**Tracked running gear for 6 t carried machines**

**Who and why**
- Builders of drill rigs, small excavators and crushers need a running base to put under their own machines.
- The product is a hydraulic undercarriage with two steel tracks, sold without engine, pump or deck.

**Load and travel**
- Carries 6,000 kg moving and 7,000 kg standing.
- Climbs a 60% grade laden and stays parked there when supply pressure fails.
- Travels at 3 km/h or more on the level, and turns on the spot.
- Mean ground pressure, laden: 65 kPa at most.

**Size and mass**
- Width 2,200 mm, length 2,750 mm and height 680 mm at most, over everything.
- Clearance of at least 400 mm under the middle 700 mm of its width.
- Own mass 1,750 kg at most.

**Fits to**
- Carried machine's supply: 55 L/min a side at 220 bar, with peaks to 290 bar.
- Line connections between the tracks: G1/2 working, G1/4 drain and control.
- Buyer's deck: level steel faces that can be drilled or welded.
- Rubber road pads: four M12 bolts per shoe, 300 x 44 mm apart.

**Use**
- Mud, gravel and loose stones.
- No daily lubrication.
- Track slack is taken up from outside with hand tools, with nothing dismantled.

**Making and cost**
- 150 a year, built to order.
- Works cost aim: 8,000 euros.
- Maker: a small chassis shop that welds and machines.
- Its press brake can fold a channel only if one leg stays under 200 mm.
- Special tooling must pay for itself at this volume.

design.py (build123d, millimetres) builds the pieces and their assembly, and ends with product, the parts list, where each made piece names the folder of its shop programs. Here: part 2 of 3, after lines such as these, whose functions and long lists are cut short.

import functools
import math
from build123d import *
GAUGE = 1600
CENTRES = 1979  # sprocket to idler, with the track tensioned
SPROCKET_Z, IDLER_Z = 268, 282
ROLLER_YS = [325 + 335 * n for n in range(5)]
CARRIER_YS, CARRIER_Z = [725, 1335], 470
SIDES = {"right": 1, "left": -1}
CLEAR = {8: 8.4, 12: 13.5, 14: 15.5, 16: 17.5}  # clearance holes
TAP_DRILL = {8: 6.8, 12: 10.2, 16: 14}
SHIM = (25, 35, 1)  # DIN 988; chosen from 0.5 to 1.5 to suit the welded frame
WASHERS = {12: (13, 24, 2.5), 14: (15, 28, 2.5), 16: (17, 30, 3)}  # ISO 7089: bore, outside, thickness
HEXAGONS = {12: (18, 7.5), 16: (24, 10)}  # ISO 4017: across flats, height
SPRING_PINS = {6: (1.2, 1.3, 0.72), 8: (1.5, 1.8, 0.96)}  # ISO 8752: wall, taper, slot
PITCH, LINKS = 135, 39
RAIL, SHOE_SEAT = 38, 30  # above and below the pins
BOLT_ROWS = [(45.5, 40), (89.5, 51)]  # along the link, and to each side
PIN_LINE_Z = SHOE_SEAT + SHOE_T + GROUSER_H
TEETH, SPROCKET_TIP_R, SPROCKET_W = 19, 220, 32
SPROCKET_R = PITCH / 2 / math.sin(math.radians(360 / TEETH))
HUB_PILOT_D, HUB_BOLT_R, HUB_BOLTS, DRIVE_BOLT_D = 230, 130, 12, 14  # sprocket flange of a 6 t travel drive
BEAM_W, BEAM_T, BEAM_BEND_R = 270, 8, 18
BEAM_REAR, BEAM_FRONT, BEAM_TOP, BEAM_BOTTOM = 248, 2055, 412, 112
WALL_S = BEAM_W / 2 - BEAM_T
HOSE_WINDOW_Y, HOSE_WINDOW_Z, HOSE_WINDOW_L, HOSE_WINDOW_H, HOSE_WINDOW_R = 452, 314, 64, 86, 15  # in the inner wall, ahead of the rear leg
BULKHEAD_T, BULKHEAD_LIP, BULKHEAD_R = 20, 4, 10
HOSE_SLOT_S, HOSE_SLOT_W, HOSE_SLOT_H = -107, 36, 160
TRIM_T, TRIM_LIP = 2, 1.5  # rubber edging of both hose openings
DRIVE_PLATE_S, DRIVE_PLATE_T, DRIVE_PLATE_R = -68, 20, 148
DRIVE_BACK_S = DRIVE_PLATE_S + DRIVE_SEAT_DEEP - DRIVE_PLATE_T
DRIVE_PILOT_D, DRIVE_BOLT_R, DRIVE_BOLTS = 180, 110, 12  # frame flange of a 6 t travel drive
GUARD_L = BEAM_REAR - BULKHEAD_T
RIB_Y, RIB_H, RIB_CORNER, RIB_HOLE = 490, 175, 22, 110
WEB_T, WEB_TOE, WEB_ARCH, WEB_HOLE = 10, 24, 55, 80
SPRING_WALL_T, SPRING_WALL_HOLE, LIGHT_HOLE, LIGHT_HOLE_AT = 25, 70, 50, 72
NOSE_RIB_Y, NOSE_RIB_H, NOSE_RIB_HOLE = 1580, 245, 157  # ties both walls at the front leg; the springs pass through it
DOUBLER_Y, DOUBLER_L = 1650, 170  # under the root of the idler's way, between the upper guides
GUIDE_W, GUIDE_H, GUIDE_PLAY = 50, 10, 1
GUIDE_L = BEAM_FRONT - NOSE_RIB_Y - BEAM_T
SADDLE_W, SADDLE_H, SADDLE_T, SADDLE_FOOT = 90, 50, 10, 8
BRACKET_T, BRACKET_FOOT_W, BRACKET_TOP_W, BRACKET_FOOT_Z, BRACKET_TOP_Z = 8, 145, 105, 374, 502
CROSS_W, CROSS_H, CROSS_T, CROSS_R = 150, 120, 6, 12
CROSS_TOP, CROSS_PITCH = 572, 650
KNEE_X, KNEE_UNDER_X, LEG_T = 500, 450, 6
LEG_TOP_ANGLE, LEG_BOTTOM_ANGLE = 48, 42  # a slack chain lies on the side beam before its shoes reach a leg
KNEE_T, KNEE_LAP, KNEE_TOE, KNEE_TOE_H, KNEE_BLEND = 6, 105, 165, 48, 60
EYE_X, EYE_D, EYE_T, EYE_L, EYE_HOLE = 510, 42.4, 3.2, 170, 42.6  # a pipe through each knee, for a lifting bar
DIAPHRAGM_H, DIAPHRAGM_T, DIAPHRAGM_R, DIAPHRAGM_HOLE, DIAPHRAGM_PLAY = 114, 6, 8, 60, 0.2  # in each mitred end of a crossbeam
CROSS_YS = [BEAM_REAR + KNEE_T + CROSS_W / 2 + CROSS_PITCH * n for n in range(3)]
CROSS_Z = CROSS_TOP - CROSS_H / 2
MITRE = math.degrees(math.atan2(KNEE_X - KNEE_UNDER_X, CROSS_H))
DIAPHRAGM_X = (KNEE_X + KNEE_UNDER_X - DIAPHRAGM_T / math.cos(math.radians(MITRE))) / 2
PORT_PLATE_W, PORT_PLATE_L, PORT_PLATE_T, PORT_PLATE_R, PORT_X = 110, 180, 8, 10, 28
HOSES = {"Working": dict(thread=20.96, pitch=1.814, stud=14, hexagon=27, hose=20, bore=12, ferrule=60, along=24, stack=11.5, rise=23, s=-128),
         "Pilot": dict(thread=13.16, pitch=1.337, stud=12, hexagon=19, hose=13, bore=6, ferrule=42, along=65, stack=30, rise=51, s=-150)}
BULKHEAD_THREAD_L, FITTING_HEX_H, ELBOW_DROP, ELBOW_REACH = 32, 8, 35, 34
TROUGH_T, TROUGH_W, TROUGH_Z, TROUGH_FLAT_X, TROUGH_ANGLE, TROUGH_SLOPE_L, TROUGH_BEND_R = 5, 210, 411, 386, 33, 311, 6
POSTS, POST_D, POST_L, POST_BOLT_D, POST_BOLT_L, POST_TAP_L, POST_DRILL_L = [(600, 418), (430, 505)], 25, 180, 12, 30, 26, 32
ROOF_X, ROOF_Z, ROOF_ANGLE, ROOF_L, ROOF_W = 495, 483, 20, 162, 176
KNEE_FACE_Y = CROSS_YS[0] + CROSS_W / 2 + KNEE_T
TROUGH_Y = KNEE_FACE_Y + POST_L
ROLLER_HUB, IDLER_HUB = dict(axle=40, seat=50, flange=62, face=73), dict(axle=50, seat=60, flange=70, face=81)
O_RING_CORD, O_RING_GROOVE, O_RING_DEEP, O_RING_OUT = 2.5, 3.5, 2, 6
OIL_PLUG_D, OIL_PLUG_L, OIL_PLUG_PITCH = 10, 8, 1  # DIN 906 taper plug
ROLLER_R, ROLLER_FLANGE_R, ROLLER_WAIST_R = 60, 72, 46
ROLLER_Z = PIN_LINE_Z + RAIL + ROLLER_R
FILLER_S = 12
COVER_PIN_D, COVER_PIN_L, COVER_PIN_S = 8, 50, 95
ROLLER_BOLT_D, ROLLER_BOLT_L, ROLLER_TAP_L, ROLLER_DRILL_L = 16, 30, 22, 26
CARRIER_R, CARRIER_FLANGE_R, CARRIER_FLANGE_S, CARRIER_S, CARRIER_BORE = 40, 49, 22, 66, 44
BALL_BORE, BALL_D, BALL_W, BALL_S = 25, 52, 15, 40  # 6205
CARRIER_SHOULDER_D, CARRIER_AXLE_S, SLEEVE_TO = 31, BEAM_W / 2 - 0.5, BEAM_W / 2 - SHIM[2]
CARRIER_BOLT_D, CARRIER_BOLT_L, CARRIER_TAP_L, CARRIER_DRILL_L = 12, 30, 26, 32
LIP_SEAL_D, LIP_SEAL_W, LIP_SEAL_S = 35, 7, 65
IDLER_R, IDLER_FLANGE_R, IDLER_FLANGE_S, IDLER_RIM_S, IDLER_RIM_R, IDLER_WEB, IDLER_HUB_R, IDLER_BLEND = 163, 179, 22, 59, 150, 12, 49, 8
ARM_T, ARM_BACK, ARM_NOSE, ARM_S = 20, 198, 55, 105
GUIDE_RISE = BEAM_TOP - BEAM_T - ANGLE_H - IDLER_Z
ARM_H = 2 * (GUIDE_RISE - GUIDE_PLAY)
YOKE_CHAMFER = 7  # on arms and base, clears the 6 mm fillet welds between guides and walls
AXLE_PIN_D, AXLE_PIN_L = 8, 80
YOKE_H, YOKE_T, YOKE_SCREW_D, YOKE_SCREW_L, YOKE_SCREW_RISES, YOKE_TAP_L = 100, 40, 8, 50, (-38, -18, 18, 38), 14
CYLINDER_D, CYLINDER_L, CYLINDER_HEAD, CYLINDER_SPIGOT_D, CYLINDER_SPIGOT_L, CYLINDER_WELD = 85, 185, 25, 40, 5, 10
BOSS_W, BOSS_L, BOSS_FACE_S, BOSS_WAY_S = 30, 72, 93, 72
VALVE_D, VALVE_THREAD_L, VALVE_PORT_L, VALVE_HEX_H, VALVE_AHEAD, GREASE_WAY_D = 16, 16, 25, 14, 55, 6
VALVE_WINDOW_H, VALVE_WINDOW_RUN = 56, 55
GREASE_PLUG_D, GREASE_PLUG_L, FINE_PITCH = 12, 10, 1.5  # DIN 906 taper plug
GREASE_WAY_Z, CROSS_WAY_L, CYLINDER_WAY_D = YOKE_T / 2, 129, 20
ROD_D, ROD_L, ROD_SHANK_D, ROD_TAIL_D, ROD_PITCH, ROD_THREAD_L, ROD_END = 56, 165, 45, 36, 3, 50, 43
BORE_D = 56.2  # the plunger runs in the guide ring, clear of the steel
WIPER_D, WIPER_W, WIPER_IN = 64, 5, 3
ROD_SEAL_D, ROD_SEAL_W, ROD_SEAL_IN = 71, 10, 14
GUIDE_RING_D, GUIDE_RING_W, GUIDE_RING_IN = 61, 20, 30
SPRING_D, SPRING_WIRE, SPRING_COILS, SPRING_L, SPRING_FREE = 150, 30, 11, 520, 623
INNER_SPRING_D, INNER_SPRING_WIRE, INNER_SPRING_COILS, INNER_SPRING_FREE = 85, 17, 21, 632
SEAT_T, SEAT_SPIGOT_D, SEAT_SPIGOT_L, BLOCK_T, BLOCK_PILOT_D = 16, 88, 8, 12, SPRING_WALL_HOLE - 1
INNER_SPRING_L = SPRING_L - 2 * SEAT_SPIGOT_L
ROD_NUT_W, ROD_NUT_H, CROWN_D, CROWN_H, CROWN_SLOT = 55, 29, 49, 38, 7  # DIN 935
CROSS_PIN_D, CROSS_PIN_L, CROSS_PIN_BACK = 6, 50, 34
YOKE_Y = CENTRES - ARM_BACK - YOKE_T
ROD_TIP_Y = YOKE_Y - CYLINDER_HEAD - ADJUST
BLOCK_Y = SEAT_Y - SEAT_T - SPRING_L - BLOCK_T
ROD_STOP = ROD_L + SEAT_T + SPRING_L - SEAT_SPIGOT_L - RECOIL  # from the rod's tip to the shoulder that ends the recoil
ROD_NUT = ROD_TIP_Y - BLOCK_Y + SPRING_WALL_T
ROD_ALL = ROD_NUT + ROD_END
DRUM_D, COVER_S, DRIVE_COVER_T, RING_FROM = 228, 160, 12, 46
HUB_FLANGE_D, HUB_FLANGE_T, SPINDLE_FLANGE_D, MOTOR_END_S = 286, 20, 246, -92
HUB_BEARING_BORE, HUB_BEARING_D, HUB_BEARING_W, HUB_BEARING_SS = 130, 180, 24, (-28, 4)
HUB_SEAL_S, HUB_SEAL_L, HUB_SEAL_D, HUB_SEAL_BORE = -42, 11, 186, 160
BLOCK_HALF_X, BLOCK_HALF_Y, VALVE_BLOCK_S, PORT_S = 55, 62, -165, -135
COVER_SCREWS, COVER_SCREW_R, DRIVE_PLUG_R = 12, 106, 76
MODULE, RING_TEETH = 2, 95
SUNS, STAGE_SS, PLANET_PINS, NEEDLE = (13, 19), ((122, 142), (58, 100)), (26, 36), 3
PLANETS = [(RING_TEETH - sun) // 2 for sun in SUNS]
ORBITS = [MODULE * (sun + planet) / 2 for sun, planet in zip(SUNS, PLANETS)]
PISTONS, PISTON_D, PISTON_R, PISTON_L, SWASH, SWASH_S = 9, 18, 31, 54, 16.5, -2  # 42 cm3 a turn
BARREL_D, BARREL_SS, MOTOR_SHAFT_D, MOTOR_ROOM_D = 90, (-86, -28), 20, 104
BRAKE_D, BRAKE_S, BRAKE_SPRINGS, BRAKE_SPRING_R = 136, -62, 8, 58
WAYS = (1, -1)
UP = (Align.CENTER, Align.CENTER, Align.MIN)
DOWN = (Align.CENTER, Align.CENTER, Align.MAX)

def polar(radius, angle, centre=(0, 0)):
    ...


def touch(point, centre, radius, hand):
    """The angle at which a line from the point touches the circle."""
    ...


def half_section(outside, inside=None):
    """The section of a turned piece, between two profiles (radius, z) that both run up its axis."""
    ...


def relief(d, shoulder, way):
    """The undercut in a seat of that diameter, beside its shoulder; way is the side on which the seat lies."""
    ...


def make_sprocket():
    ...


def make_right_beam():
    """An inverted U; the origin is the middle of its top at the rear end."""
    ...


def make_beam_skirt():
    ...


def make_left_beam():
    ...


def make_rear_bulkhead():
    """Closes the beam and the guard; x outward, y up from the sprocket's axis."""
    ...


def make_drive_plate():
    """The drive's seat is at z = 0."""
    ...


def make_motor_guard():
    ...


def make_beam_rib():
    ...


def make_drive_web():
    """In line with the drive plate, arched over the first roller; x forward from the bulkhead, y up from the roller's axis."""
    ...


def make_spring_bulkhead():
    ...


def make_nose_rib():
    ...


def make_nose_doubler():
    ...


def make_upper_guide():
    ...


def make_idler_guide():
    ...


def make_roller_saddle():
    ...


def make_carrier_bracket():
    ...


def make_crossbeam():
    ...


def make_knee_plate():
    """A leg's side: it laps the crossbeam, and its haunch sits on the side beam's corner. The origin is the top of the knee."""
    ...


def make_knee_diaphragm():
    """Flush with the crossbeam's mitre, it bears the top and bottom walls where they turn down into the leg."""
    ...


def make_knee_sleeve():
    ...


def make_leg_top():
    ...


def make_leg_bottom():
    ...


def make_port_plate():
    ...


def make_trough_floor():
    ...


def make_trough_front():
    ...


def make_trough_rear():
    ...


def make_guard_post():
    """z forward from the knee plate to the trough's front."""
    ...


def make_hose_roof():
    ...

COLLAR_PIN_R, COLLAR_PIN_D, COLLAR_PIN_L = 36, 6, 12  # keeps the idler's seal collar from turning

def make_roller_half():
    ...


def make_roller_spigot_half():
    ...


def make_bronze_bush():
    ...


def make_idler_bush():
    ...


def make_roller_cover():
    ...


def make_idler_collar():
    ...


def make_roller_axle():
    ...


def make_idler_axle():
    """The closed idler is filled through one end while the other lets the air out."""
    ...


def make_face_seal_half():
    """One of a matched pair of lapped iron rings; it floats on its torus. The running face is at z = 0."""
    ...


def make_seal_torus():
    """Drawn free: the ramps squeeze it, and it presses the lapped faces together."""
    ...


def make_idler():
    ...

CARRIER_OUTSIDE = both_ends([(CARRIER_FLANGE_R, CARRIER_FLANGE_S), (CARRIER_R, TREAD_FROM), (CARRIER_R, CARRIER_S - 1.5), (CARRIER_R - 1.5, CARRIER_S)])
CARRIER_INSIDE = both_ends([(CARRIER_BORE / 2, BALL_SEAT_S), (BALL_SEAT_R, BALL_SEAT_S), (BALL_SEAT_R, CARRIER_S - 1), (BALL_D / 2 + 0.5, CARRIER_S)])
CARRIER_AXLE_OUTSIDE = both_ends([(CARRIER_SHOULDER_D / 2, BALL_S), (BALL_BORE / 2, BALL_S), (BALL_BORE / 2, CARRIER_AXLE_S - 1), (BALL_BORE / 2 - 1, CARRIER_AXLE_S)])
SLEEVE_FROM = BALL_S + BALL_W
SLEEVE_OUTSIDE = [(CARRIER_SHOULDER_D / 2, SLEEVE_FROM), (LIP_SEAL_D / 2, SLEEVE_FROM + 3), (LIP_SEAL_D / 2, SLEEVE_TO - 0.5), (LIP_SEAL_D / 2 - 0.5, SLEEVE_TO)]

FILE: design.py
SLEEVE_INSIDE = [(BALL_BORE / 2 + 0.5, SLEEVE_FROM), (BALL_BORE / 2 + 0.1, SLEEVE_FROM + 0.4), (BALL_BORE / 2 + 0.1, SLEEVE_TO - 0.4), (BALL_BORE / 2 + 0.5, SLEEVE_TO)]


def make_carrier_shell():
    with BuildPart() as shell:
        revolve(half_section(CARRIER_OUTSIDE, CARRIER_INSIDE), axis=Axis.Z)
    return shell.part


def make_carrier_axle():
    with BuildPart() as axle:
        revolve(half_section(CARRIER_AXLE_OUTSIDE), axis=Axis.Z)
        add([relief(BALL_BORE, way * BALL_S, way) for way in WAYS], mode=Mode.SUBTRACT)
        with Locations(Plane.XY.offset(CARRIER_AXLE_S), Plane.YX.offset(CARRIER_AXLE_S)):
            Cylinder(CARRIER_BOLT_D / 2, CARRIER_TAP_L, align=DOWN, mode=Mode.SUBTRACT)
            Cylinder(TAP_DRILL[CARRIER_BOLT_D] / 2, CARRIER_DRILL_L, align=DOWN, mode=Mode.SUBTRACT)
    return axle.part


def make_carrier_sleeve():
    with BuildPart() as sleeve:
        revolve(half_section(SLEEVE_OUTSIDE, SLEEVE_INSIDE), axis=Axis.Z)
    return sleeve.part


# ================================================================ Yoke and tensioner

def make_yoke_arm():
    """x forward from the idler's axis, z outward."""
    with BuildPart() as arm:
        with BuildSketch() as outline:
            with Locations((-ARM_BACK, 0)):
                Rectangle(ARM_BACK + ARM_NOSE, ARM_H, align=(Align.MIN, Align.CENTER))
            chamfer(outline.vertices().group_by(Axis.X)[-1], 10)
            with Locations((VALVE_AHEAD + VALVE_WINDOW_RUN / 2 - ARM_BACK, 0)):  # lets the grease gun and a 19 mm socket through
                SlotCenterToCenter(VALVE_WINDOW_RUN, VALVE_WINDOW_H, mode=Mode.SUBTRACT)
        extrude(amount=ARM_T)
        chamfer(arm.faces().sort_by(Axis.Z)[-1].outer_wire().edges().filter_by(Axis.X), YOKE_CHAMFER)
        Hole(IDLER_HUB["axle"] / 2)
        with Locations((-COLLAR_PIN_R, 0)):
            Hole(COLLAR_PIN_D / 2)
        with Locations(Plane.XZ * Pos(0, ARM_T / 2)):
            Hole(AXLE_PIN_D / 2)
        with Locations(Plane.ZY.offset(ARM_BACK)):
            with Locations(*[(ARM_T / 2, rise) for rise in YOKE_SCREW_RISES]):
                Cylinder(YOKE_SCREW_D / 2, YOKE_TAP_L, align=DOWN, mode=Mode.SUBTRACT)
                Cylinder(TAP_DRILL[YOKE_SCREW_D] / 2, YOKE_TAP_L + 4, align=DOWN, mode=Mode.SUBTRACT)
    return arm.part


YOKE_SCREWS = [(way * (ARM_S + ARM_T / 2), rise) for way in WAYS for rise in YOKE_SCREW_RISES]


def make_yoke_base():
    """A plugged cross hole in its neutral plane leads the grease from the valve to the cylinder. The front face, which is in tension, is unbroken at the middle."""
    with BuildPart() as base:
        Box(2 * (ARM_S + ARM_T), YOKE_H, YOKE_T, align=UP)
        chamfer(base.edges().filter_by(Axis.Z), YOKE_CHAMFER)
        Cylinder(CYLINDER_SPIGOT_D / 2, CYLINDER_SPIGOT_L + 1, align=UP, mode=Mode.SUBTRACT)
        Cylinder(GREASE_WAY_D / 2, GREASE_WAY_Z, align=UP, mode=Mode.SUBTRACT)
        with Locations(*YOKE_SCREWS):
            Hole(CLEAR[YOKE_SCREW_D] / 2)
        with Locations(Plane.YZ.offset(ARM_S + ARM_T) * Pos(0, GREASE_WAY_Z)):
            Cylinder((GREASE_PLUG_D - FINE_PITCH) / 2, CROSS_WAY_L, align=DOWN, mode=Mode.SUBTRACT)
            Cylinder(GREASE_PLUG_D / 2, GREASE_PLUG_L + 4, align=DOWN, mode=Mode.SUBTRACT)
        with Locations((BOSS_WAY_S, 0, GREASE_WAY_Z)):
            Cylinder(GREASE_WAY_D / 2, YOKE_T, align=UP, mode=Mode.SUBTRACT)
    return base.part


def make_valve_boss():
    """Welded all round on the yoke base, it holds the grease valve square to the beam's slot. The origin is under the valve's seat."""
    with BuildPart() as boss:
        Box(BOSS_W, BOSS_W, BOSS_L, align=(Align.MAX, Align.CENTER, Align.MIN))
        with Locations(Plane.YZ * Pos(0, VALVE_AHEAD)):
            Cylinder(VALVE_D / 2, VALVE_THREAD_L + 3, align=DOWN, mode=Mode.SUBTRACT)
            Cylinder((VALVE_D - FINE_PITCH) / 2, VALVE_PORT_L, align=DOWN, mode=Mode.SUBTRACT)
        with Locations((BOSS_WAY_S - BOSS_FACE_S, 0, 0)):
            Cylinder(GREASE_WAY_D / 2, VALVE_AHEAD, align=UP, mode=Mode.SUBTRACT)
    return boss.part


CYLINDER_OUTSIDE = [(CYLINDER_D / 2 - 1.5, -CYLINDER_L), (CYLINDER_D / 2, 1.5 - CYLINDER_L), (CYLINDER_D / 2, -CYLINDER_WELD), (CYLINDER_D / 2 - CYLINDER_WELD, 0), (CYLINDER_SPIGOT_D / 2 - 0.1, 0),
                    (CYLINDER_SPIGOT_D / 2 - 0.1, CYLINDER_SPIGOT_L - 1), (CYLINDER_SPIGOT_D / 2 - 1, CYLINDER_SPIGOT_L)]
CYLINDER_BORE = [(BORE_D / 2 + 1, -CYLINDER_L), (BORE_D / 2, 2 - CYLINDER_L), (BORE_D / 2, -CYLINDER_HEAD)]
CYLINDER_GROOVES = [(WIPER_D, WIPER_IN, WIPER_W + 0.2), (ROD_SEAL_D, ROD_SEAL_IN, ROD_SEAL_W + 1), (GUIDE_RING_D, GUIDE_RING_IN, GUIDE_RING_W + 0.2)]


def make_grease_cylinder():
    """z forward from its shoulder, which is bevelled and welded tight to the back of the yoke base."""
    with BuildPart() as cylinder:
        revolve(half_section(CYLINDER_OUTSIDE, [*CYLINDER_BORE, (CYLINDER_WAY_D / 2, -CYLINDER_HEAD), (CYLINDER_WAY_D / 2, CYLINDER_SPIGOT_L)]), axis=Axis.Z)
        add(relief(CYLINDER_SPIGOT_D, 0, 1), mode=Mode.SUBTRACT)
        for d, start, width in CYLINDER_GROOVES:
            with Locations((0, 0, start - CYLINDER_L)):
                Cylinder(d / 2, width, align=UP, mode=Mode.SUBTRACT)
    return cylinder.part


ROD_OUTSIDE = [(ROD_TAIL_D / 2 - 2.5, -ROD_ALL), (ROD_TAIL_D / 2, 2.5 - ROD_ALL), (ROD_TAIL_D / 2, -ROD_STOP), (ROD_SHANK_D / 2 - 0.5, -ROD_STOP), (ROD_SHANK_D / 2, 1 - ROD_STOP),
               (ROD_SHANK_D / 2, -ROD_L), (ROD_D / 2 - 0.05, -ROD_L), (ROD_D / 2 - 0.05, -5), (ROD_D / 2 - 2, 0)]


def make_tension_rod():
    """z forward, 0 at the tip. The nut on its tail holds the preload; its shank guides the inner spring, and meets the block before the coils close."""
    with BuildPart() as rod:
        revolve(half_section(ROD_OUTSIDE), axis=Axis.Z)
        with Locations(Plane.YZ * Pos(0, -ROD_NUT - CROSS_PIN_BACK)):
            Hole(CROSS_PIN_D / 2)
    return rod.part


def spring_plate(thick, rod, pilot=()):
    """Outside and bore of a plate on the rod. Its spigot, on the +z side, centres the outer spring and bears the inner one."""
    top, bottom, bore = thick + SEAT_SPIGOT_L, pilot[0][1] if pilot else 0, rod / 2 + 0.15
    return ([*pilot, (SPRING_D / 2 - 1.5, 0), (SPRING_D / 2, 1.5), (SPRING_D / 2, thick), (SEAT_SPIGOT_D / 2, thick), (SEAT_SPIGOT_D / 2, top - 1), (SEAT_SPIGOT_D / 2 - 1, top)],
            [(bore + 0.8, bottom), (bore, bottom + 0.8), (bore, top - 0.8), (bore + 0.8, top)])


SEAT_PROFILES = spring_plate(SEAT_T, ROD_SHANK_D)
BLOCK_PROFILES = spring_plate(BLOCK_T, ROD_TAIL_D, [(BLOCK_PILOT_D / 2 - 4, -SPRING_WALL_T), (BLOCK_PILOT_D / 2, 7 - SPRING_WALL_T), (BLOCK_PILOT_D / 2, 0)])


def make_spring_seat():
    with BuildPart() as seat:
        revolve(half_section(*SEAT_PROFILES), axis=Axis.Z)
    return seat.part


def make_spring_block():
    """Its pilot finds the hole of the spring bulkhead, and the track's tension keeps it there."""
    with BuildPart() as block:
        revolve(half_section(*BLOCK_PROFILES), axis=Axis.Z)
    return block.part


def make_recoil_spring():
    return ring(SPRING_D - 2 * SPRING_WIRE, SPRING_D, SPRING_L)


def make_inner_spring():
    return ring(INNER_SPRING_D - 2 * INNER_SPRING_WIRE, INNER_SPRING_D, INNER_SPRING_L)


# ================================================================ Bought parts

def ring(bore, outside, length):
    with BuildPart() as part:
        with BuildSketch():
            Circle(outside / 2)
            Circle(bore / 2, mode=Mode.SUBTRACT)
        extrude(amount=length)
    return part.part


def hexagon(across, height, start=0):
    with BuildPart() as part:
        with BuildSketch(Plane.XY.offset(start)):
            RegularPolygon(across / 2, 6, major_radius=False)
        extrude(amount=height)
    return part.part


def make_bolt(d, length):
    across, height = HEXAGONS[d]
    with BuildPart() as bolt:
        add(hexagon(across, height))
        revolve(half_section([(across, 0), (across / 2 - 1, height)]), axis=Axis.Z, mode=Mode.INTERSECT)
        Cylinder(d / 2, length, align=DOWN)
    return bolt.part


def make_cap_screw(d, length):
    with BuildPart() as screw:
        Cylinder(0.75 * d, d, align=UP)
        add(hexagon(0.8 * d, d / 2, d / 2), mode=Mode.SUBTRACT)
        Cylinder(d / 2, length, align=DOWN)
    return screw.part


def make_plug(d, length):
    with BuildPart() as plug:
        Cylinder(d / 2, length, align=DOWN)
        add(hexagon(d / 2, length / 2, -length / 2), mode=Mode.SUBTRACT)
    return plug.part


def make_rod_nut():
    with BuildPart() as nut:
        add(hexagon(ROD_NUT_W, ROD_NUT_H))
        Cylinder(CROWN_D / 2, CROWN_H, align=UP)
        Hole(ROD_TAIL_D / 2)
        with Locations((0, 0, ROD_NUT_H)):
            with PolarLocations(0, 3):
                Box(ROD_NUT_W, CROWN_SLOT, CROWN_H, align=UP, mode=Mode.SUBTRACT)
    return nut.part


def make_spring_pin(d, length):
    """As fitted, from z = 0 down."""
    wall, taper, slot = SPRING_PINS[d]
    with BuildPart() as pin:
        with Locations((0, 0, -length / 2)):
            Cylinder(d / 2, length)
            chamfer(pin.edges().filter_by(GeomType.CIRCLE), taper, 0.5 * wall)
            Cylinder(d / 2 - wall, length, mode=Mode.SUBTRACT)
        with Locations((0, -d / 2, -length / 2)):
            Box(slot, d, length, mode=Mode.SUBTRACT)
    return pin.part


def make_dowel(d, length):
    with BuildPart() as pin:
        Cylinder(d / 2, length, align=UP)
        chamfer(pin.edges().filter_by(GeomType.CIRCLE), d / 10)
    return pin.part


def make_o_ring(bore, cord):
    with BuildPart() as o_ring:
        Torus((bore + cord) / 2, cord / 2)
    return o_ring.part


def make_lip_seal(shaft, bore, width):
    """Air side on z = 0."""
    r, h = shaft / 2, (bore - shaft) / 2
    case = [(0.93, 0), (1, 0.1), (1, 0.9), (0.93, 1), (0.72, 1), (0.72, 0.28)]
    lip = [(0.3, 0.28), (0.25, 0.42), (0.36, 0.8), (0.3, 0.95), (0.23, 0.95), (0, 0.72), (0.2, 0.28), (0.22, 0)]
    with BuildPart() as seal:
        with BuildSketch(Plane.XZ):
            Polygon(*[(r + a * h, b * width) for a, b in case], *[(r + a * width, b * width) for a, b in lip], align=None)
        revolve(axis=Axis.Z)
    return seal.part


def make_rod_seal():
    r, big, w = ROD_D / 2, ROD_SEAL_D / 2, ROD_SEAL_W
    with BuildPart() as seal:
        with BuildSketch(Plane.XZ):
            Polygon((r + 0.3, 0), (big - 0.3, 0), (big + 0.9, w - 1), (big - 2, w), ((r + big) / 2, w / 2), (r + 2, w), (r - 0.9, w - 1), align=None)
        revolve(axis=Axis.Z)
    return seal.part


def make_rod_wiper():
    """Its lip faces the mud, at z = 0."""
    r, big, w = ROD_D / 2, WIPER_D / 2, WIPER_W
    with BuildPart() as wiper:
        with BuildSketch(Plane.XZ):
            Polygon((r - 0.6, 0), (r + 0.6, 0), (r + 1.2, 1), (r + 1.8, 0), (big, 0), (big, w), (r + 0.5, w), (r + 0.5, w / 2), align=None)
        revolve(axis=Axis.Z)
    return wiper.part


def make_grease_valve():
    """Sealing washer, 19 mm hexagon and DIN 71412 A head. One turn out lets the grease escape; its ball is left off"""
    with BuildPart() as valve:
        Cylinder(VALVE_D / 2, VALVE_THREAD_L, align=DOWN)
        Cylinder(11, 1.5, align=UP)
        add(hexagon(19, VALVE_HEX_H))
        revolve(Pos(0, 0, VALVE_HEX_H) * half_section([(4.5, 0), (4.5, 6), (2.45, 7.4), (2.45, 8.8), (3.25, 9.8), (3.25, 10.9), (1.6, 13.5)]), axis=Axis.Z)
        Hole(1)
        with Locations((0, 0, VALVE_HEX_H)):
            Cylinder(GREASE_WAY_D / 2, VALVE_HEX_H + VALVE_THREAD_L, align=DOWN, mode=Mode.SUBTRACT)
    return valve.part


def make_edge_trim(width, height, radius, thick):
    """Lines an opening in a plate that lies on z = 0."""
    with BuildPart() as trim:
        for grown, start, length, mode in ((0, 0, thick, Mode.ADD), (TRIM_LIP, -TRIM_T, TRIM_T, Mode.ADD), (TRIM_LIP, thick, TRIM_T, Mode.ADD), (-TRIM_T, -TRIM_T, thick + 2 * TRIM_T, Mode.SUBTRACT)):
            with BuildSketch(Plane.XY.offset(start)):
                RectangleRounded(width + 2 * grown, height + 2 * grown, radius + grown)
            extrude(amount=length, mode=mode)
    return trim.part


def make_hose_end(hose):
    with BuildPart() as end:
        Cylinder(hose["thread"] / 2, hose["stud"], align=DOWN)
        add(hexagon(hose["hexagon"], 2 * FITTING_HEX_H))
        Cylinder(hose["hose"] / 2 + 2.5, hose["ferrule"], align=UP)
        Hole(hose["bore"] / 2)
    return end.part


def make_hose_union(hose):
    """A crimped hose end with a swivel nut, which reaches over the elbow's stud on -z."""
    with BuildPart() as union:
        add(hexagon(hose["hexagon"], 2 * FITTING_HEX_H, 2 - hose["stud"]))
        Cylinder(hose["hose"] / 2 + 2.5, hose["ferrule"], align=UP)
        Cylinder(hose["thread"] / 2, hose["stud"], align=DOWN, mode=Mode.SUBTRACT)
        Hole(hose["bore"] / 2)
    return union.part


def make_hose_elbow(hose):
    """A bulkhead elbow: its long thread stands out on +z, and the stud for the hose points to +x."""
    bore, body = hose["bore"] / 2, hose["hose"] + 6
    with BuildPart() as elbow:
        Cylinder(hose["thread"] / 2, BULKHEAD_THREAD_L, align=UP)
        add(hexagon(hose["hexagon"], -FITTING_HEX_H))
        Cylinder(hose["hose"] / 2, ELBOW_DROP, align=DOWN)
        with Locations(Plane.YZ * Pos(0, -ELBOW_DROP)):
            Box(body, body, body)
            Cylinder(hose["thread"] / 2, ELBOW_REACH, align=UP)
            Cylinder(bore, ELBOW_REACH, align=UP, mode=Mode.SUBTRACT)
        with Locations((0, 0, -ELBOW_DROP - bore - 1)):
            Cylinder(bore + 0.5, 2 * ELBOW_DROP + BULKHEAD_THREAD_L, align=UP, mode=Mode.SUBTRACT)
    return elbow.part


def make_bulkhead_nut(hose):
    with BuildPart() as nut:
        add(hexagon(hose["hexagon"], FITTING_HEX_H))
        Hole(hose["thread"] / 2)
    return nut.part


# ---- Travel drive

def gear_outline(teeth, turned=0, inner=False):
    """Involute teeth of 20 degrees with one on +x; inner gives the hollow of a ring gear, with a gap there."""
    pitch = MODULE * teeth / 2
    base, play = pitch * math.cos(math.radians(20)), 0.12 if inner else -0.12
    radii = [pitch + MODULE * k for k in ((-0.9, 0, 1.25) if inner else (-1.25, -0.4, 0.3, 0.9))]

    def involute(r):
        angle = math.acos(min(base / r, 1))
        return math.tan(angle) - angle

    flank = [(r, math.degrees((math.pi * MODULE / 4 + play) / pitch + involute(pitch) - involute(r))) for r in radii]
    with BuildSketch() as outline:
        Polygon(*[polar(r, turned + 360 * n / teeth + a) for n in range(teeth) for r, a in [(r, -a) for r, a in flank] + flank[::-1]], align=None)
    return outline.sketch


SPINDLE_NOSE_S = HUB_BEARING_SS[1] + HUB_BEARING_W + 14
SWASH_BACK_S, SHAFT_BEARING_D, SHAFT_BEARING_W = 18, 42, 12


def make_drive_spindle():
    """The motor's case, which carries the hub bearings and bolts to the frame."""
    flange, seal, seat = DRIVE_PLATE_S + HUB_FLANGE_T, HUB_SEAL_S - HUB_SEAL_L, HUB_BEARING_BORE / 2
    outside = [(DRIVE_PILOT_D / 2 - 1, MOTOR_END_S), (DRIVE_PILOT_D / 2 - 0.03, MOTOR_END_S + 2), (DRIVE_PILOT_D / 2 - 0.03, DRIVE_PLATE_S), (SPINDLE_FLANGE_D / 2, DRIVE_PLATE_S), (SPINDLE_FLANGE_D / 2, flange),
               (HUB_SEAL_D / 2 + 7, flange), (HUB_SEAL_D / 2 + 7, HUB_SEAL_S - 0.5), (HUB_SEAL_D / 2, HUB_SEAL_S - 0.5), (HUB_SEAL_D / 2, seal), (seat + 8, seal), (seat + 8, HUB_BEARING_SS[0]), (seat, HUB_BEARING_SS[0]), (seat, SPINDLE_NOSE_S)]
    inside = [(BRAKE_D / 2, MOTOR_END_S), (BRAKE_D / 2, BRAKE_S + 3), (MOTOR_ROOM_D / 2, BRAKE_S + 3), (MOTOR_ROOM_D / 2, SWASH_BACK_S), (SHAFT_BEARING_D / 2, SWASH_BACK_S), (SHAFT_BEARING_D / 2, SWASH_BACK_S + SHAFT_BEARING_W),
              (LIP_SEAL_D / 2, SWASH_BACK_S + SHAFT_BEARING_W), (LIP_SEAL_D / 2, SPINDLE_NOSE_S)]
    with BuildPart() as spindle:
        revolve(half_section(outside, inside), axis=Axis.Z)
        with PolarLocations(DRIVE_BOLT_R, DRIVE_BOLTS):
            Hole(DRIVE_BOLT_D / 2)
    return spindle.part


def make_valve_block():
    base = MOTOR_END_S - 14
    with BuildPart() as block:
        with BuildSketch(Plane.XY.offset(MOTOR_END_S)):
            Circle(DRIVE_PILOT_D / 2 - 2)
        extrude(amount=base - MOTOR_END_S)
        with BuildSketch(Plane.XY.offset(base)):
            RectangleRounded(2 * BLOCK_HALF_X, 2 * BLOCK_HALF_Y, 4)
        extrude(amount=VALVE_BLOCK_S - base)
        with BuildSketch(Plane.XZ):  # caps of the counterbalance spool and the two relief valves
            with Locations((18, PORT_S), (-25, PORT_S)):
                RegularPolygon(15, 6)
        extrude(amount=BLOCK_HALF_Y + 16, both=True)
        with BuildSketch(Plane.XY.offset(VALVE_BLOCK_S)):  # plugs of the check, shuttle and speed spools
            with Locations((-28, 32), (-28, -32), (4, 24), (4, -24)):
                Circle(10)
                RegularPolygon(4.5, 6, mode=Mode.SUBTRACT)
        extrude(amount=-4)
        with Locations((0, 0, MOTOR_END_S)):
            Cylinder(SHAFT_BEARING_D / 2, SHAFT_BEARING_W, align=DOWN, mode=Mode.SUBTRACT)
        for kind, hose in HOSES.items():  # G1/2 working ports, G1/4 drain and speed ports, and their ways into the motor
            for way in (1, -1):
                with Locations(Plane.YZ.offset(BLOCK_HALF_X) * Pos(way * hose["rise"], hose["s"])):
                    Cylinder(hose["thread"] / 2, hose["stud"] + 3, align=DOWN, mode=Mode.SUBTRACT)
                    Cylinder(hose["bore"] / 2, BLOCK_HALF_X - 22, align=DOWN, mode=Mode.SUBTRACT)
                with Locations((26, way * hose["rise"], hose["s"])):
                    Cylinder(hose["bore"] / 2 - 1, MOTOR_END_S - hose["s"], align=UP, mode=Mode.SUBTRACT)
    return block.part


def make_rating_plate():
    with BuildPart() as plate:
        with Locations((36, 0, VALVE_BLOCK_S)):
            Box(28, 58, 1, align=DOWN)
    return plate.part


def make_valve_plate():
    with BuildPart() as plate:
        with BuildSketch(Plane.XY.offset(MOTOR_END_S)):
            Circle(BARREL_D / 2 - 2)
            Circle(SHAFT_BEARING_D / 2 - 2, mode=Mode.SUBTRACT)
            for start in (20, 200):
                SlotArc(Edge.make_circle(PISTON_R, start_angle=start, end_angle=start + 140), 9, mode=Mode.SUBTRACT)
        extrude(amount=BARREL_SS[0] - MOTOR_END_S)
    return plate.part


def make_swash_plate():
    with BuildPart() as plate:
        with Locations((0, 0, SWASH_BACK_S)):
            Cylinder(MOTOR_ROOM_D / 2, 40, align=DOWN)
        split(bisect_by=Plane((0, 0, SWASH_S), z_dir=(math.sin(math.radians(SWASH)), 0, math.cos(math.radians(SWASH)))))
        Hole(MOTOR_SHAFT_D / 2 + 5)
    return plate.part


def make_motor_rotor():
    """Shaft, cylinder block, brake disc and first sun."""
    with BuildPart() as rotor:
        with Locations((0, 0, MOTOR_END_S - SHAFT_BEARING_W + 1)):
            Cylinder(MOTOR_SHAFT_D / 2, STAGE_SS[0][0] - MOTOR_END_S + SHAFT_BEARING_W, align=UP)
        with Locations((0, 0, BARREL_SS[0])):
            Cylinder(BARREL_D / 2, BARREL_SS[1] - BARREL_SS[0], align=UP)
        with Locations((0, 0, BRAKE_S)):
            Cylinder(BRAKE_D / 2 - 4, 3, align=UP)
        with Locations((0, 0, BARREL_SS[1])):
            with PolarLocations(PISTON_R, PISTONS):
                Cylinder(PISTON_D / 2 + 0.02, BARREL_SS[1] - BARREL_SS[0] - 6, align=DOWN, mode=Mode.SUBTRACT)
                Cylinder(4, BARREL_SS[1] - BARREL_SS[0], align=DOWN, mode=Mode.SUBTRACT)
        extrude(Pos(0, 0, STAGE_SS[0][0]) * gear_outline(SUNS[0]), amount=STAGE_SS[0][1] - STAGE_SS[0][0])
    return rotor.part


def make_motor_piston():
    """The origin is the centre of its round head; the slipper is left off"""
    with BuildPart() as piston:
        with BuildSketch(Plane.XZ):
            with BuildLine():
                Polyline((0, PISTON_D / 2), (0, PISTON_D / 2 - PISTON_L), (PISTON_D / 2, PISTON_D / 2 - PISTON_L), (PISTON_D / 2, 0))
                CenterArc((0, 0), PISTON_D / 2, 0, 90)
            make_face()
        revolve(axis=Axis.Z)
    return piston.part


def make_brake_piston():
    with BuildPart() as piston:
        with BuildSketch(Plane.XY.offset(BRAKE_S)):
            Circle(BRAKE_D / 2)
            Circle(BARREL_D / 2 + 3, mode=Mode.SUBTRACT)
        extrude(amount=-26)
        with Locations((0, 0, BRAKE_S - 8)):
            with PolarLocations(BRAKE_SPRING_R, BRAKE_SPRINGS):
                Cylinder(6.2, 20, align=DOWN, mode=Mode.SUBTRACT)
    return piston.part


def make_drive_hub():
    first, second = HUB_BEARING_SS
    bore, pilot = HUB_BEARING_D / 2, HUB_PILOT_D / 2 - 0.03
    outside = [(HUB_SEAL_D / 2 + 14, HUB_SEAL_S + 0.5), (pilot, -HUB_FLANGE_T), (HUB_FLANGE_D / 2, -HUB_FLANGE_T), (HUB_FLANGE_D / 2, 0), (pilot, 0), (pilot, 22), (DRUM_D / 2, 24), (DRUM_D / 2, RING_FROM)]
    inside = [(HUB_SEAL_D / 2, HUB_SEAL_S + 0.5), (HUB_SEAL_D / 2, HUB_SEAL_S + HUB_SEAL_L), (bore, HUB_SEAL_S + HUB_SEAL_L), (bore, first + HUB_BEARING_W), (bore - 6, first + HUB_BEARING_W), (bore - 6, second), (bore, second), (bore, RING_FROM)]
    with BuildPart() as hub:
        revolve(half_section(outside, inside), axis=Axis.Z)
        with PolarLocations(HUB_BOLT_R, HUB_BOLTS):
            Hole(DRIVE_BOLT_D / 2)
    return hub.part


def make_ring_gear():
    length = COVER_S - DRIVE_COVER_T - RING_FROM
    with BuildPart() as gear:
        with Locations((0, 0, RING_FROM)):
            Cylinder(DRUM_D / 2, length, align=UP)
        extrude(Pos(0, 0, RING_FROM) * gear_outline(RING_TEETH, inner=True), amount=length, mode=Mode.SUBTRACT)
    return gear.part


def make_drive_cover():
    """With the heads of its screws and of the fill, level and drain plugs."""
    with BuildPart() as cover:
        with Locations((0, 0, COVER_S)):
            Cylinder(DRUM_D / 2, DRIVE_COVER_T, align=DOWN)
        chamfer(cover.edges().group_by(Axis.Z)[-1], 1.5)
        with Locations((0, 0, STAGE_SS[0][1] + 0.5)):  # the wear button that sets the sun's end float
            Cylinder(MOTOR_SHAFT_D / 2, DRIVE_COVER_T, align=UP)
        for radius, count, head, key in ((COVER_SCREW_R - 2, COVER_SCREWS, 13, 6), (DRIVE_PLUG_R, 3, 22, 8)):
            with BuildSketch(Plane.XY.offset(COVER_S)):
                with PolarLocations(radius, count):
                    Circle(head / 2 + 1)
                    Circle(head / 2, mode=Mode.SUBTRACT)
                    RegularPolygon(key / 2, 6, major_radius=False)
            extrude(amount=-5, mode=Mode.SUBTRACT)
    return cover.part


def make_fixed_carrier():
    """Splined on the spindle's nose, where it also holds the hub bearings."""
    start, end = STAGE_SS[1]
    hold = HUB_BEARING_SS[1] + HUB_BEARING_W
    with BuildPart() as carrier:
        revolve(half_section([(HUB_BEARING_BORE / 2 + 10, hold), (HUB_BEARING_D / 2 - 6, hold + 8), (HUB_BEARING_D / 2 - 6, start - 1)],
                             [(HUB_BEARING_BORE / 2, hold), (HUB_BEARING_BORE / 2, SPINDLE_NOSE_S), (24, SPINDLE_NOSE_S), (24, start - 1)]), axis=Axis.Z)
        with Locations((0, 0, start - 1)):
            with PolarLocations(ORBITS[1], 3, 180):
                Cylinder(PLANET_PINS[1] / 2, end - start + 2, align=UP)
            with PolarLocations(ORBITS[1] + 10, 3):
                Cylinder(14, end - start + 2, align=UP)
        add(Pos(0, 0, end + 1) * ring(48, HUB_BEARING_D - 12, 7))
    return carrier.part


def make_first_carrier():
    """Carries the first planets and ends in the second sun."""
    start, end = STAGE_SS[0]
    with BuildPart() as carrier:
        extrude(Pos(0, 0, STAGE_SS[1][0] - 1) * gear_outline(SUNS[1], 180), amount=start - STAGE_SS[1][0] - 8)
        with Locations((0, 0, start - 1)):
            Cylinder(ORBITS[0] + 20, 10, align=DOWN)
            with PolarLocations(ORBITS[0], 3):
                Cylinder(PLANET_PINS[0] / 2, end - start + 2, align=UP)
        with Locations((0, 0, end + 1)):
            with PolarLocations(ORBITS[0], 3):
                Cylinder(PLANET_PINS[0] / 2 + 7, 3, align=UP)
        Hole(MOTOR_SHAFT_D / 2 + 0.1)
    return carrier.part


def make_planet(stage):
    with BuildPart() as planet:
        extrude(gear_outline(PLANETS[stage]), amount=STAGE_SS[stage][1] - STAGE_SS[stage][0])
        Hole(PLANET_PINS[stage] / 2 + NEEDLE)
    return planet.part


def make_needle_cage(stage):
    return ring(PLANET_PINS[stage] + 0.06, PLANET_PINS[stage] + 2 * NEEDLE, STAGE_SS[stage][1] - STAGE_SS[stage][0] + 1.6)


def make_hub_bearing_inner():
    """Inner ring and balls of a 130 x 180 x 24 angular-contact bearing."""
    with BuildPart() as inner:
        add(ring(HUB_BEARING_BORE, HUB_BEARING_BORE + 17, HUB_BEARING_W))
        with Locations((0, 0, HUB_BEARING_W / 2)):
            Torus((HUB_BEARING_BORE + HUB_BEARING_D) / 4, 7)
    return inner.part


def make_hub_bearing_outer():
    with BuildPart() as outer:
        add(ring(HUB_BEARING_D - 17, HUB_BEARING_D, HUB_BEARING_W))
        with Locations((0, 0, HUB_BEARING_W / 2)):
            Torus((HUB_BEARING_BORE + HUB_BEARING_D) / 4, 7.05, mode=Mode.SUBTRACT)
    return outer.part


def make_hub_seal_half():
    with BuildPart() as seal:
        revolve(half_section([(HUB_SEAL_D / 2 - 3, 0), (HUB_SEAL_D / 2 - 3, 2), (HUB_SEAL_D / 2, 4), (HUB_SEAL_D / 2, HUB_SEAL_L)], [(HUB_SEAL_BORE / 2 + 5, 0), (HUB_SEAL_BORE / 2, 1), (HUB_SEAL_BORE / 2, HUB_SEAL_L)]), axis=Axis.Z)
    return seal.part


# ================================================================ Where the chain lies

LINK_ANGLE = 720 / TEETH  # the sprocket turns so far for one link
DRIVEN, MASTER = 2, 22  # counted from the sprocket's rear: the bush that has just entered the teeth, and the pin that closes the loop
LENGTHS = [15, 1, 1, 1, 1, 15, 5]  # links in each length of track, from the master pin on: upper run, sprocket, lower run, idler


def chain_guide(peaks, sag):
    """The line of the pins as pieces (length, point at a share of it), from the sprocket's top round by the ground. The sag is that between the carrier rollers, and grows with the square of a span."""
    sprocket, idler, idler_r = (0, SPROCKET_Z), (CENTRES, IDLER_Z), math.hypot(IDLER_R + RAIL, PITCH / 2)
    heel, toe = (ROLLER_YS[0] - PITCH, PIN_LINE_Z), (ROLLER_YS[-1] + PITCH, PIN_LINE_Z)
    rear, front = zip(CARRIER_YS, peaks)
    on, off = touch(rear, sprocket, SPROCKET_R, 1), touch(heel, sprocket, SPROCKET_R, -1) % 360
    up, over = touch(toe, idler, idler_r, 1) % 360 - 360, touch(front, idler, idler_r, -1)

    def arc(centre, radius, start, end):
        return math.radians(end - start) * radius, lambda t: polar(radius, start + t * (end - start), centre)

    def span(a, b, sag=0):
        droop = sag * (math.dist(a, b) / math.dist(rear, front)) ** 2
        return math.dist(a, b), lambda t: (a[0] + t * (b[0] - a[0]), a[1] + t * (b[1] - a[1]) - droop * math.sin(math.pi * t) ** 2)

    return on, [arc(sprocket, SPROCKET_R, on, off), span(polar(SPROCKET_R, off, sprocket), heel), span(heel, toe), span(toe, polar(idler_r, up, idler)), arc(idler, idler_r, up, over),
                span(polar(idler_r, over, idler), front, sag), span(front, rear, sag), span(rear, polar(SPROCKET_R, on, sprocket), sag), arc(sprocket, SPROCKET_R, on, off)]

def lay_chain(turn, peaks, sag):
    """Steps off the links from the pin at the sprocket's rear; also gives the length that is left over."""
    on, pieces = chain_guide(peaks, sag)

    def point(run):
        for length, at in pieces:
            if run <= length:
                return at(run / length)
            run -= length

    start = run = math.radians(180 - turn - on) * SPROCKET_R
    pins = [point(run)]
    for _ in range(LINKS):
        run += PITCH
        for _ in range(8):
            run += PITCH - math.dist(point(run), pins[-1])
        pins.append(point(run))
    return pins[:-1], run - start - sum(length for length, _ in pieces[:-1])


@functools.cache
def chain_pins(turn=0):
    """(y, z) of each pin when the sprocket has turned forward by less than a link: the upper run rests on its rollers and takes up the slack."""
    peaks, sag = [CARRIER_Z + CARRIER_R + RAIL] * 2, 15
    for _ in range(40):
        pins, spare = lay_chain(turn, peaks, sag)
        sag = math.sqrt(max(sag**2 + 55 * spare, 0))
        for n, y in enumerate(CARRIER_YS):
            peaks[n] += CARRIER_R + RAIL + 0.02 - min(to_link((y, CARRIER_Z), a, b) for a, b in zip(pins, pins[1:]))
    return pins


def to_link(point, a, b):
    share = min(max(((point[0] - a[0]) * (b[0] - a[0]) + (point[1] - a[1]) * (b[1] - a[1])) / PITCH**2, 0), 1)
    return math.dist(point, (a[0] + share * (b[0] - a[0]), a[1] + share * (b[1] - a[1])))


def bends(pins):
    angles = headings(pins)
    return [(angles[n] - angles[n - 1] + 180) % 360 - 180 for n in range(LINKS)]


def headings(pins):
    return [math.degrees(math.atan2(b[1] - a[1], b[0] - a[0])) for a, b in zip(pins, pins[1:] + pins[:1])]


# ================================================================ Places

def outward(side, s, y, z):
    """z points away from the machine's middle, x forward."""
    return Plane((side * (GAUGE / 2 + s), y, z), x_dir=(0, 1, 0), z_dir=(side, 0, 0)).location


def forward(side, y, z=IDLER_Z):
    """z points forward, x outward."""
    return Plane((side * GAUGE / 2, y, z), x_dir=(side, 0, 0), z_dir=(0, 1, 0)).location


def upright(side, x, y, z, thick):
    """A plate across the machine, from y to y + thick: x outward, y up."""
    return Plane((side * x, y + thick * (side > 0), z), x_dir=(side, 0, 0), z_dir=(0, -side, 0)).location


def lengthwise(side, s, y, z, thick):
    """A plate along the machine, from s to s + thick: x forward, y up."""
    return Plane((side * (GAUGE / 2 + s + thick / 2) - thick / 2, y, z), x_dir=(0, 1, 0), z_dir=(1, 0, 0)).location


def facing(side, way, s, y, z):
    """On one wall of a side beam, y up and z along way, from the track's middle."""
    return Plane((side * GAUGE / 2 + way * s, y, z), x_dir=(0, way, 0), z_dir=(way, 0, 0)).location


def sloping(side, x, y, z, angle):
    cos, sin = polar(1, angle)
    return Plane((side * x, y, z), x_dir=(side * cos, 0, -sin), z_dir=(side * sin, 0, cos)).location


def bolt_circle(radius, count, start=0):
    return [Pos(*polar(radius, start + 360 * n / count)) for n in range(count)]


def planet_places(stage):
    """Each planet turned so that its teeth mesh."""
    sun, planet = SUNS[stage], PLANETS[stage]
    return [Rot(0, 0, 180 * stage + a) * Pos(ORBITS[stage], 0, STAGE_SS[stage][0]) * Rot(0, 0, 180 - 180 / planet + a * sun / planet) for a in (0, 120, 240)]


def piston_s(angle):
    return SWASH_S - polar(PISTON_R, angle)[0] * math.tan(math.radians(SWASH)) - PISTON_D / 2 / math.cos(math.radians(SWASH))


FLIP = Rot(180, 0, 0)
ENDS = (Location(), FLIP)
ACROSS = Plane.YZ.location
PORT_Y = CROSS_YS[0] + (CROSS_W + PORT_PLATE_L) / 2

if __name__ == "__main__":
    sides = list(SIDES.values())
    pins = chain_pins()
    links = [Plane((side * GAUGE / 2, *pin), x_dir=(0, *polar(1, angle)), z_dir=(1, 0, 0)).location for side in sides for pin, angle in zip(pins, headings(pins))]
    shoe_bolts = [Pos(x, 0, way * s) for x, s in BOLT_ROWS for way in WAYS]
    drives = [outward(side, 0, 0, SPROCKET_Z) for side in sides]
    rollers = [outward(side, 0, y, ROLLER_Z) for side in sides for y in ROLLER_YS]
    idlers = [outward(side, 0, CENTRES, IDLER_Z) for side in sides]
    carriers = [outward(side, 0, y, CARRIER_Z) for side in sides for y in CARRIER_YS]
    roller_ends, idler_ends, carrier_ends = ([at * end for at in wheels for end in ENDS] for wheels in (rollers, idlers, carriers))
    yokes, rods, blocks = ([forward(side, y) for side in sides] for y in (YOKE_Y, ROD_TIP_Y, BLOCK_Y))
    seal_faces = [at * Pos(0, 0, hub["face"]) for ends, hub in ((roller_ends, ROLLER_HUB), (idler_ends, IDLER_HUB)) for at in ends]
    nose_sides = [Pos(side * GAUGE / 2, BEAM_FRONT - GUIDE_L / 2, IDLER_Z) * Rot(0, 0, 90 - 90 * way) for side in sides for way in WAYS]
    valves = [at * Pos(BOSS_FACE_S, 0, YOKE_T + VALVE_AHEAD) * Rot(0, 90, 0) for at in yokes]
    ports = Pos(0, PORT_Y, CROSS_Z)
    guard_posts = [Pos(side * x, KNEE_FACE_Y, z) * Rot(-90, 0, 0) for side in sides for x, z in POSTS]
    elbows = {kind: [ports * Pos(side * PORT_X, -way * hose["along"]) * Rot(0, 0, 90 - 90 * side) for side in sides for way in WAYS] for kind, hose in HOSES.items()}
    unions = {kind: [at * Pos(ELBOW_REACH, 0, -ELBOW_DROP) * ACROSS for at in places] for kind, places in elbows.items()}
    hose_ends = {kind: [at * Pos(BLOCK_HALF_X, side * way * hose["rise"], hose["s"]) * Rot(0, 90, 0) for side, at in zip(sides, drives) for way in WAYS] for kind, hose in HOSES.items()}
    working, pilot = HOSES.values()
    washers = {d: ring(*sizes) for d, sizes in WASHERS.items()}

    def copies(piece, places):
        return [place * piece for place in places]

    assembly = Compound(children=[
        Pos(GAUGE / 2, BEAM_REAR, BEAM_TOP) * make_right_beam(),  # Right side beam-1
        Pos(-GAUGE / 2, BEAM_REAR, BEAM_TOP) * make_left_beam(),  # Left side beam-1
        *copies(make_beam_skirt(), [lengthwise(side, -BEAM_W / 2, BEAM_REAR, BEAM_TOP, BEAM_T) for side in sides]),  # Beam skirt
        *copies(make_rear_bulkhead(), [upright(side, GAUGE / 2, GUARD_L, SPROCKET_Z, BULKHEAD_T) for side in sides]),  # Rear bulkhead
        *copies(make_drive_plate(), [at * Pos(0, 0, DRIVE_PLATE_S) for at in drives]),  # Drive plate
        *copies(make_motor_guard(), [at * Pos(0, 0, DRIVE_PLATE_S) for at in drives]),  # Motor guard
        *copies(make_beam_rib(), [upright(side, GAUGE / 2, RIB_Y, IDLER_Z, BEAM_T) for side in sides]),  # Beam rib
        *copies(make_drive_web(), [lengthwise(side, DRIVE_BACK_S, BEAM_REAR, ROLLER_Z, WEB_T) for side in sides]),  # Drive web
        *copies(make_spring_bulkhead(), [upright(side, GAUGE / 2, BLOCK_Y - SPRING_WALL_T, IDLER_Z, SPRING_WALL_T) for side in sides]),  # Spring bulkhead
        *copies(make_nose_rib(), [upright(side, GAUGE / 2, NOSE_RIB_Y, IDLER_Z, BEAM_T) for side in sides]),  # Nose rib
        *copies(make_idler_guide(), [at * Pos(WALL_S - GUIDE_W / 2, 0, -GUIDE_RISE - GUIDE_H / 2) for at in nose_sides]),  # Idler guide
        *copies(make_upper_guide(), [at * Pos(WALL_S - GUIDE_W, 0, GUIDE_RISE) for at in nose_sides]),  # Upper guide
        *copies(make_nose_doubler(), [Pos(side * GAUGE / 2, DOUBLER_Y, BEAM_TOP - 2 * BEAM_T) for side in sides]),  # Nose doubler
        *copies(make_roller_saddle(), [facing(side, way, WALL_S - SADDLE_T, y, ROLLER_Z) for side in sides for y in ROLLER_YS for way in WAYS]),  # Roller saddle
        *copies(make_carrier_bracket(), [facing(side, way, BEAM_W / 2, y, CARRIER_Z) for side in sides for y in CARRIER_YS for way in WAYS]),  # Carrier bracket
        *copies(make_crossbeam(), [Pos(0, y, CROSS_Z) for y in CROSS_YS]),  # Crossbeam
        *copies(make_knee_diaphragm(), [sloping(side, DIAPHRAGM_X, y, CROSS_Z, MITRE) * Pos(-DIAPHRAGM_T / 2, 0) * ACROSS for y in CROSS_YS for side in sides]),  # Knee diaphragm
        *copies(make_knee_plate(), [upright(side, KNEE_X, y + face, CROSS_TOP, KNEE_T) for y in CROSS_YS for side in sides for face in (-CROSS_W / 2 - KNEE_T, CROSS_W / 2)]),  # Knee plate
        *copies(make_leg_top(), [sloping(side, KNEE_X, y, CROSS_TOP, LEG_TOP_ANGLE) for y in CROSS_YS for side in sides]),  # Leg top plate
        *copies(make_leg_bottom(), [sloping(side, KNEE_UNDER_X, y, CROSS_TOP - CROSS_H, LEG_BOTTOM_ANGLE) for y in CROSS_YS for side in sides]),  # Leg bottom plate
        *copies(make_knee_sleeve(), [Pos(side * EYE_X, y, CROSS_Z) * Rot(90, 0, 0) for y in CROSS_YS for side in sides]),  # Knee sleeve
        ports * make_port_plate(),  # Port plate-1
        *copies(make_hose_roof(), [sloping(side, ROOF_X, KNEE_FACE_Y + ROOF_W / 2, ROOF_Z, ROOF_ANGLE) for side in sides]),  # Hose roof
        *copies(make_guard_post(), guard_posts),  # Guard post
        upright(1, 0, TROUGH_Y - TROUGH_W, 0, TROUGH_W) * make_trough_floor(),  # Trough floor-1
        upright(1, 0, TROUGH_Y, 0, TROUGH_T) * make_trough_front(),  # Trough front-1
        upright(1, 0, TROUGH_Y - TROUGH_W - TROUGH_T, 0, TROUGH_T) * make_trough_rear(),  # Trough rear-1
        *copies(washers[POST_BOLT_D], [at * Pos(0, 0, POST_L + TROUGH_T) for at in guard_posts]),  # Guard washer
        *copies(make_bolt(POST_BOLT_D, POST_BOLT_L), [at * Pos(0, 0, POST_L + TROUGH_T + WASHERS[POST_BOLT_D][2]) for at in guard_posts]),  # Guard bolt
        *copies(make_hose_elbow(working), elbows["Working"]),  # Working elbow
        *copies(make_hose_elbow(pilot), elbows["Pilot"]),  # Pilot elbow
        *copies(make_bulkhead_nut(working), [at * Pos(0, 0, PORT_PLATE_T) for at in elbows["Working"]]),  # Working elbow nut
        *copies(make_bulkhead_nut(pilot), [at * Pos(0, 0, PORT_PLATE_T) for at in elbows["Pilot"]]),  # Pilot elbow nut
        *copies(make_hose_union(working), unions["Working"]),  # Working hose union
        *copies(make_hose_union(pilot), unions["Pilot"]),  # Pilot hose union
        *copies(make_edge_trim(HOSE_SLOT_W, HOSE_SLOT_H, HOSE_WINDOW_R, BULKHEAD_T), [upright(side, GAUGE / 2 + HOSE_SLOT_S, GUARD_L, SPROCKET_Z, BULKHEAD_T) for side in sides]),  # Slot trim
        *copies(make_edge_trim(HOSE_WINDOW_L, HOSE_WINDOW_H, HOSE_WINDOW_R, BEAM_T), [lengthwise(side, -BEAM_W / 2, HOSE_WINDOW_Y, HOSE_WINDOW_Z, BEAM_T) for side in sides]),  # Window trim
        *copies(make_hose_end(working), hose_ends["Working"]),  # Working hose end
        *copies(make_hose_end(pilot), hose_ends["Pilot"]),  # Pilot hose end

        *copies(make_drive_spindle(), drives),  # Drive spindle
        *copies(make_valve_block(), drives),  # Valve block
        *copies(make_rating_plate(), drives),  # Rating plate
        *copies(make_valve_plate(), drives),  # Valve plate
        *copies(make_swash_plate(), drives),  # Swash plate
        *copies(make_motor_rotor(), drives),  # Motor rotor
        *copies(make_motor_piston(), [at * Pos(*polar(PISTON_R, 360 * n / PISTONS), piston_s(360 * n / PISTONS)) for at in drives for n in range(PISTONS)]),  # Motor piston
        *copies(ring(MOTOR_SHAFT_D + 0.06, SHAFT_BEARING_D, SHAFT_BEARING_W), [at * Pos(0, 0, s) for at in drives for s in (MOTOR_END_S - SHAFT_BEARING_W, SWASH_BACK_S)]),  # Motor bearing
        *copies(make_lip_seal(MOTOR_SHAFT_D, LIP_SEAL_D, LIP_SEAL_W), [at * Pos(0, 0, SPINDLE_NOSE_S) * FLIP for at in drives]),  # Motor shaft seal
        *copies(make_brake_piston(), drives),  # Brake piston
        *copies(ring(7, 12, BRAKE_S - 8 - MOTOR_END_S), [at * place * Pos(0, 0, MOTOR_END_S) for at in drives for place in bolt_circle(BRAKE_SPRING_R, BRAKE_SPRINGS)]),  # Brake spring
        *copies(make_hub_bearing_inner(), [at * Pos(0, 0, s) for at in drives for s in HUB_BEARING_SS]),  # Hub bearing inner ring
        *copies(make_hub_bearing_outer(), [at * Pos(0, 0, s) for at in drives for s in HUB_BEARING_SS]),  # Hub bearing outer ring
        *copies(make_hub_seal_half(), [at * Pos(0, 0, HUB_SEAL_S) for at in drives]),  # Turning hub seal
        *copies(make_hub_seal_half(), [at * Pos(0, 0, HUB_SEAL_S) * FLIP for at in drives]),  # Fixed hub seal
        *copies(make_drive_hub(), drives),  # Drive hub
        *copies(make_ring_gear(), drives),  # Ring gear
        *copies(make_drive_cover(), drives),  # Drive cover
        *copies(make_fixed_carrier(), drives),  # Fixed carrier
        *copies(make_first_carrier(), drives),  # First carrier
        *copies(make_planet(0), [at * place for at in drives for place in planet_places(0)]),  # First planet
        *copies(make_planet(1), [at * place for at in drives for place in planet_places(1)]),  # Second planet
        *copies(make_needle_cage(0), [at * place * Pos(0, 0, -0.8) for at in drives for place in planet_places(0)]),  # First needle bearing
        *copies(make_needle_cage(1), [at * place * Pos(0, 0, -0.8) for at in drives for place in planet_places(1)]),  # Second needle bearing
        *copies(washers[DRIVE_BOLT_D], [at * place * Pos(0, 0, DRIVE_BACK_S) * FLIP for at in drives for place in bolt_circle(DRIVE_BOLT_R, DRIVE_BOLTS)]),  # Drive washer
        *copies(make_cap_screw(DRIVE_BOLT_D, 40), [at * place * Pos(0, 0, DRIVE_BACK_S - WASHERS[DRIVE_BOLT_D][2]) * FLIP for at in drives for place in bolt_circle(DRIVE_BOLT_R, DRIVE_BOLTS)]),  # Drive screw
        *copies(make_sprocket(), drives),  # Sprocket
        *copies(make_cap_screw(DRIVE_BOLT_D, 35), [at * place * Pos(0, 0, SPROCKET_W / 2) for at in drives for place in bolt_circle(HUB_BOLT_R, HUB_BOLTS)]),  # Sprocket screw

        *copies(make_roller_half(), rollers),  # Roller half
        *copies(make_roller_spigot_half(), [at * FLIP for at in rollers]),  # Roller spigot half
        *copies(make_roller_axle(), rollers),  # Roller axle
        *copies(make_roller_cover(), roller_ends),  # Roller cover
        *copies(make_spring_pin(COVER_PIN_D, COVER_PIN_L), [at * Pos(COVER_PIN_L / 2, 0, COVER_PIN_S) * ACROSS for at in roller_ends]),  # Cover pin
        *copies(make_bronze_bush(), roller_ends),  # Bronze bush
        *copies(make_face_seal_half(), [at * FLIP for at in seal_faces]),  # Turning face seal
        *copies(make_seal_torus(), [at * FLIP for at in seal_faces]),  # Turning seal torus
        *copies(make_face_seal_half(), seal_faces),  # Fixed face seal
        *copies(make_seal_torus(), seal_faces),  # Fixed seal torus
        *copies(make_o_ring(ROLLER_HUB["axle"] - 2 * O_RING_DEEP, O_RING_CORD), [at * Pos(0, 0, ROLLER_HUB["face"] + O_RING_OUT) for at in roller_ends]),  # Axle O-ring
        *copies(make_plug(OIL_PLUG_D, OIL_PLUG_L), [at * Pos(ROLLER_WAIST_R - 0.5, 0, FILLER_S) * ACROSS for at in rollers]),  # Oil plug
        *copies(washers[ROLLER_BOLT_D], [at * Pos(0, 0, BEAM_W / 2) for at in roller_ends]),  # Roller washer
        *copies(make_bolt(ROLLER_BOLT_D, ROLLER_BOLT_L), [at * Pos(0, 0, BEAM_W / 2 + WASHERS[ROLLER_BOLT_D][2]) for at in roller_ends]),  # Roller bolt

        *copies(make_carrier_shell(), carriers),  # Carrier shell
        *copies(make_carrier_axle(), carriers),  # Carrier axle
        *copies(make_carrier_sleeve(), carrier_ends),  # Carrier sleeve
        *copies(ring(BALL_BORE, 33.6, BALL_W), [at * Pos(0, 0, BALL_S) for at in carrier_ends]),  # Carrier bearing inner ring
        *copies(ring(34.1, BALL_D, BALL_W), [at * Pos(0, 0, BALL_S) for at in carrier_ends]),  # Carrier bearing outer ring
        *copies(make_lip_seal(LIP_SEAL_D, BALL_D, LIP_SEAL_W), [at * Pos(0, 0, LIP_SEAL_S) * FLIP for at in carrier_ends]),  # Carrier seal
        *copies(ring(*SHIM), [at * Pos(0, 0, SLEEVE_TO) for at in carrier_ends]),  # Carrier shim
        *copies(washers[CARRIER_BOLT_D], [at * Pos(0, 0, BEAM_W / 2 + BRACKET_T) for at in carrier_ends]),  # Carrier washer
        *copies(make_bolt(CARRIER_BOLT_D, CARRIER_BOLT_L), [at * Pos(0, 0, BEAM_W / 2 + BRACKET_T + WASHERS[CARRIER_BOLT_D][2]) for at in carrier_ends]),  # Carrier bolt

        *copies(make_idler(), idlers),  # Idler
        *copies(make_idler_axle(), idlers),  # Idler axle
        *copies(make_idler_collar(), idler_ends),  # Idler collar
        *copies(make_idler_bush(), idler_ends),  # Idler bush
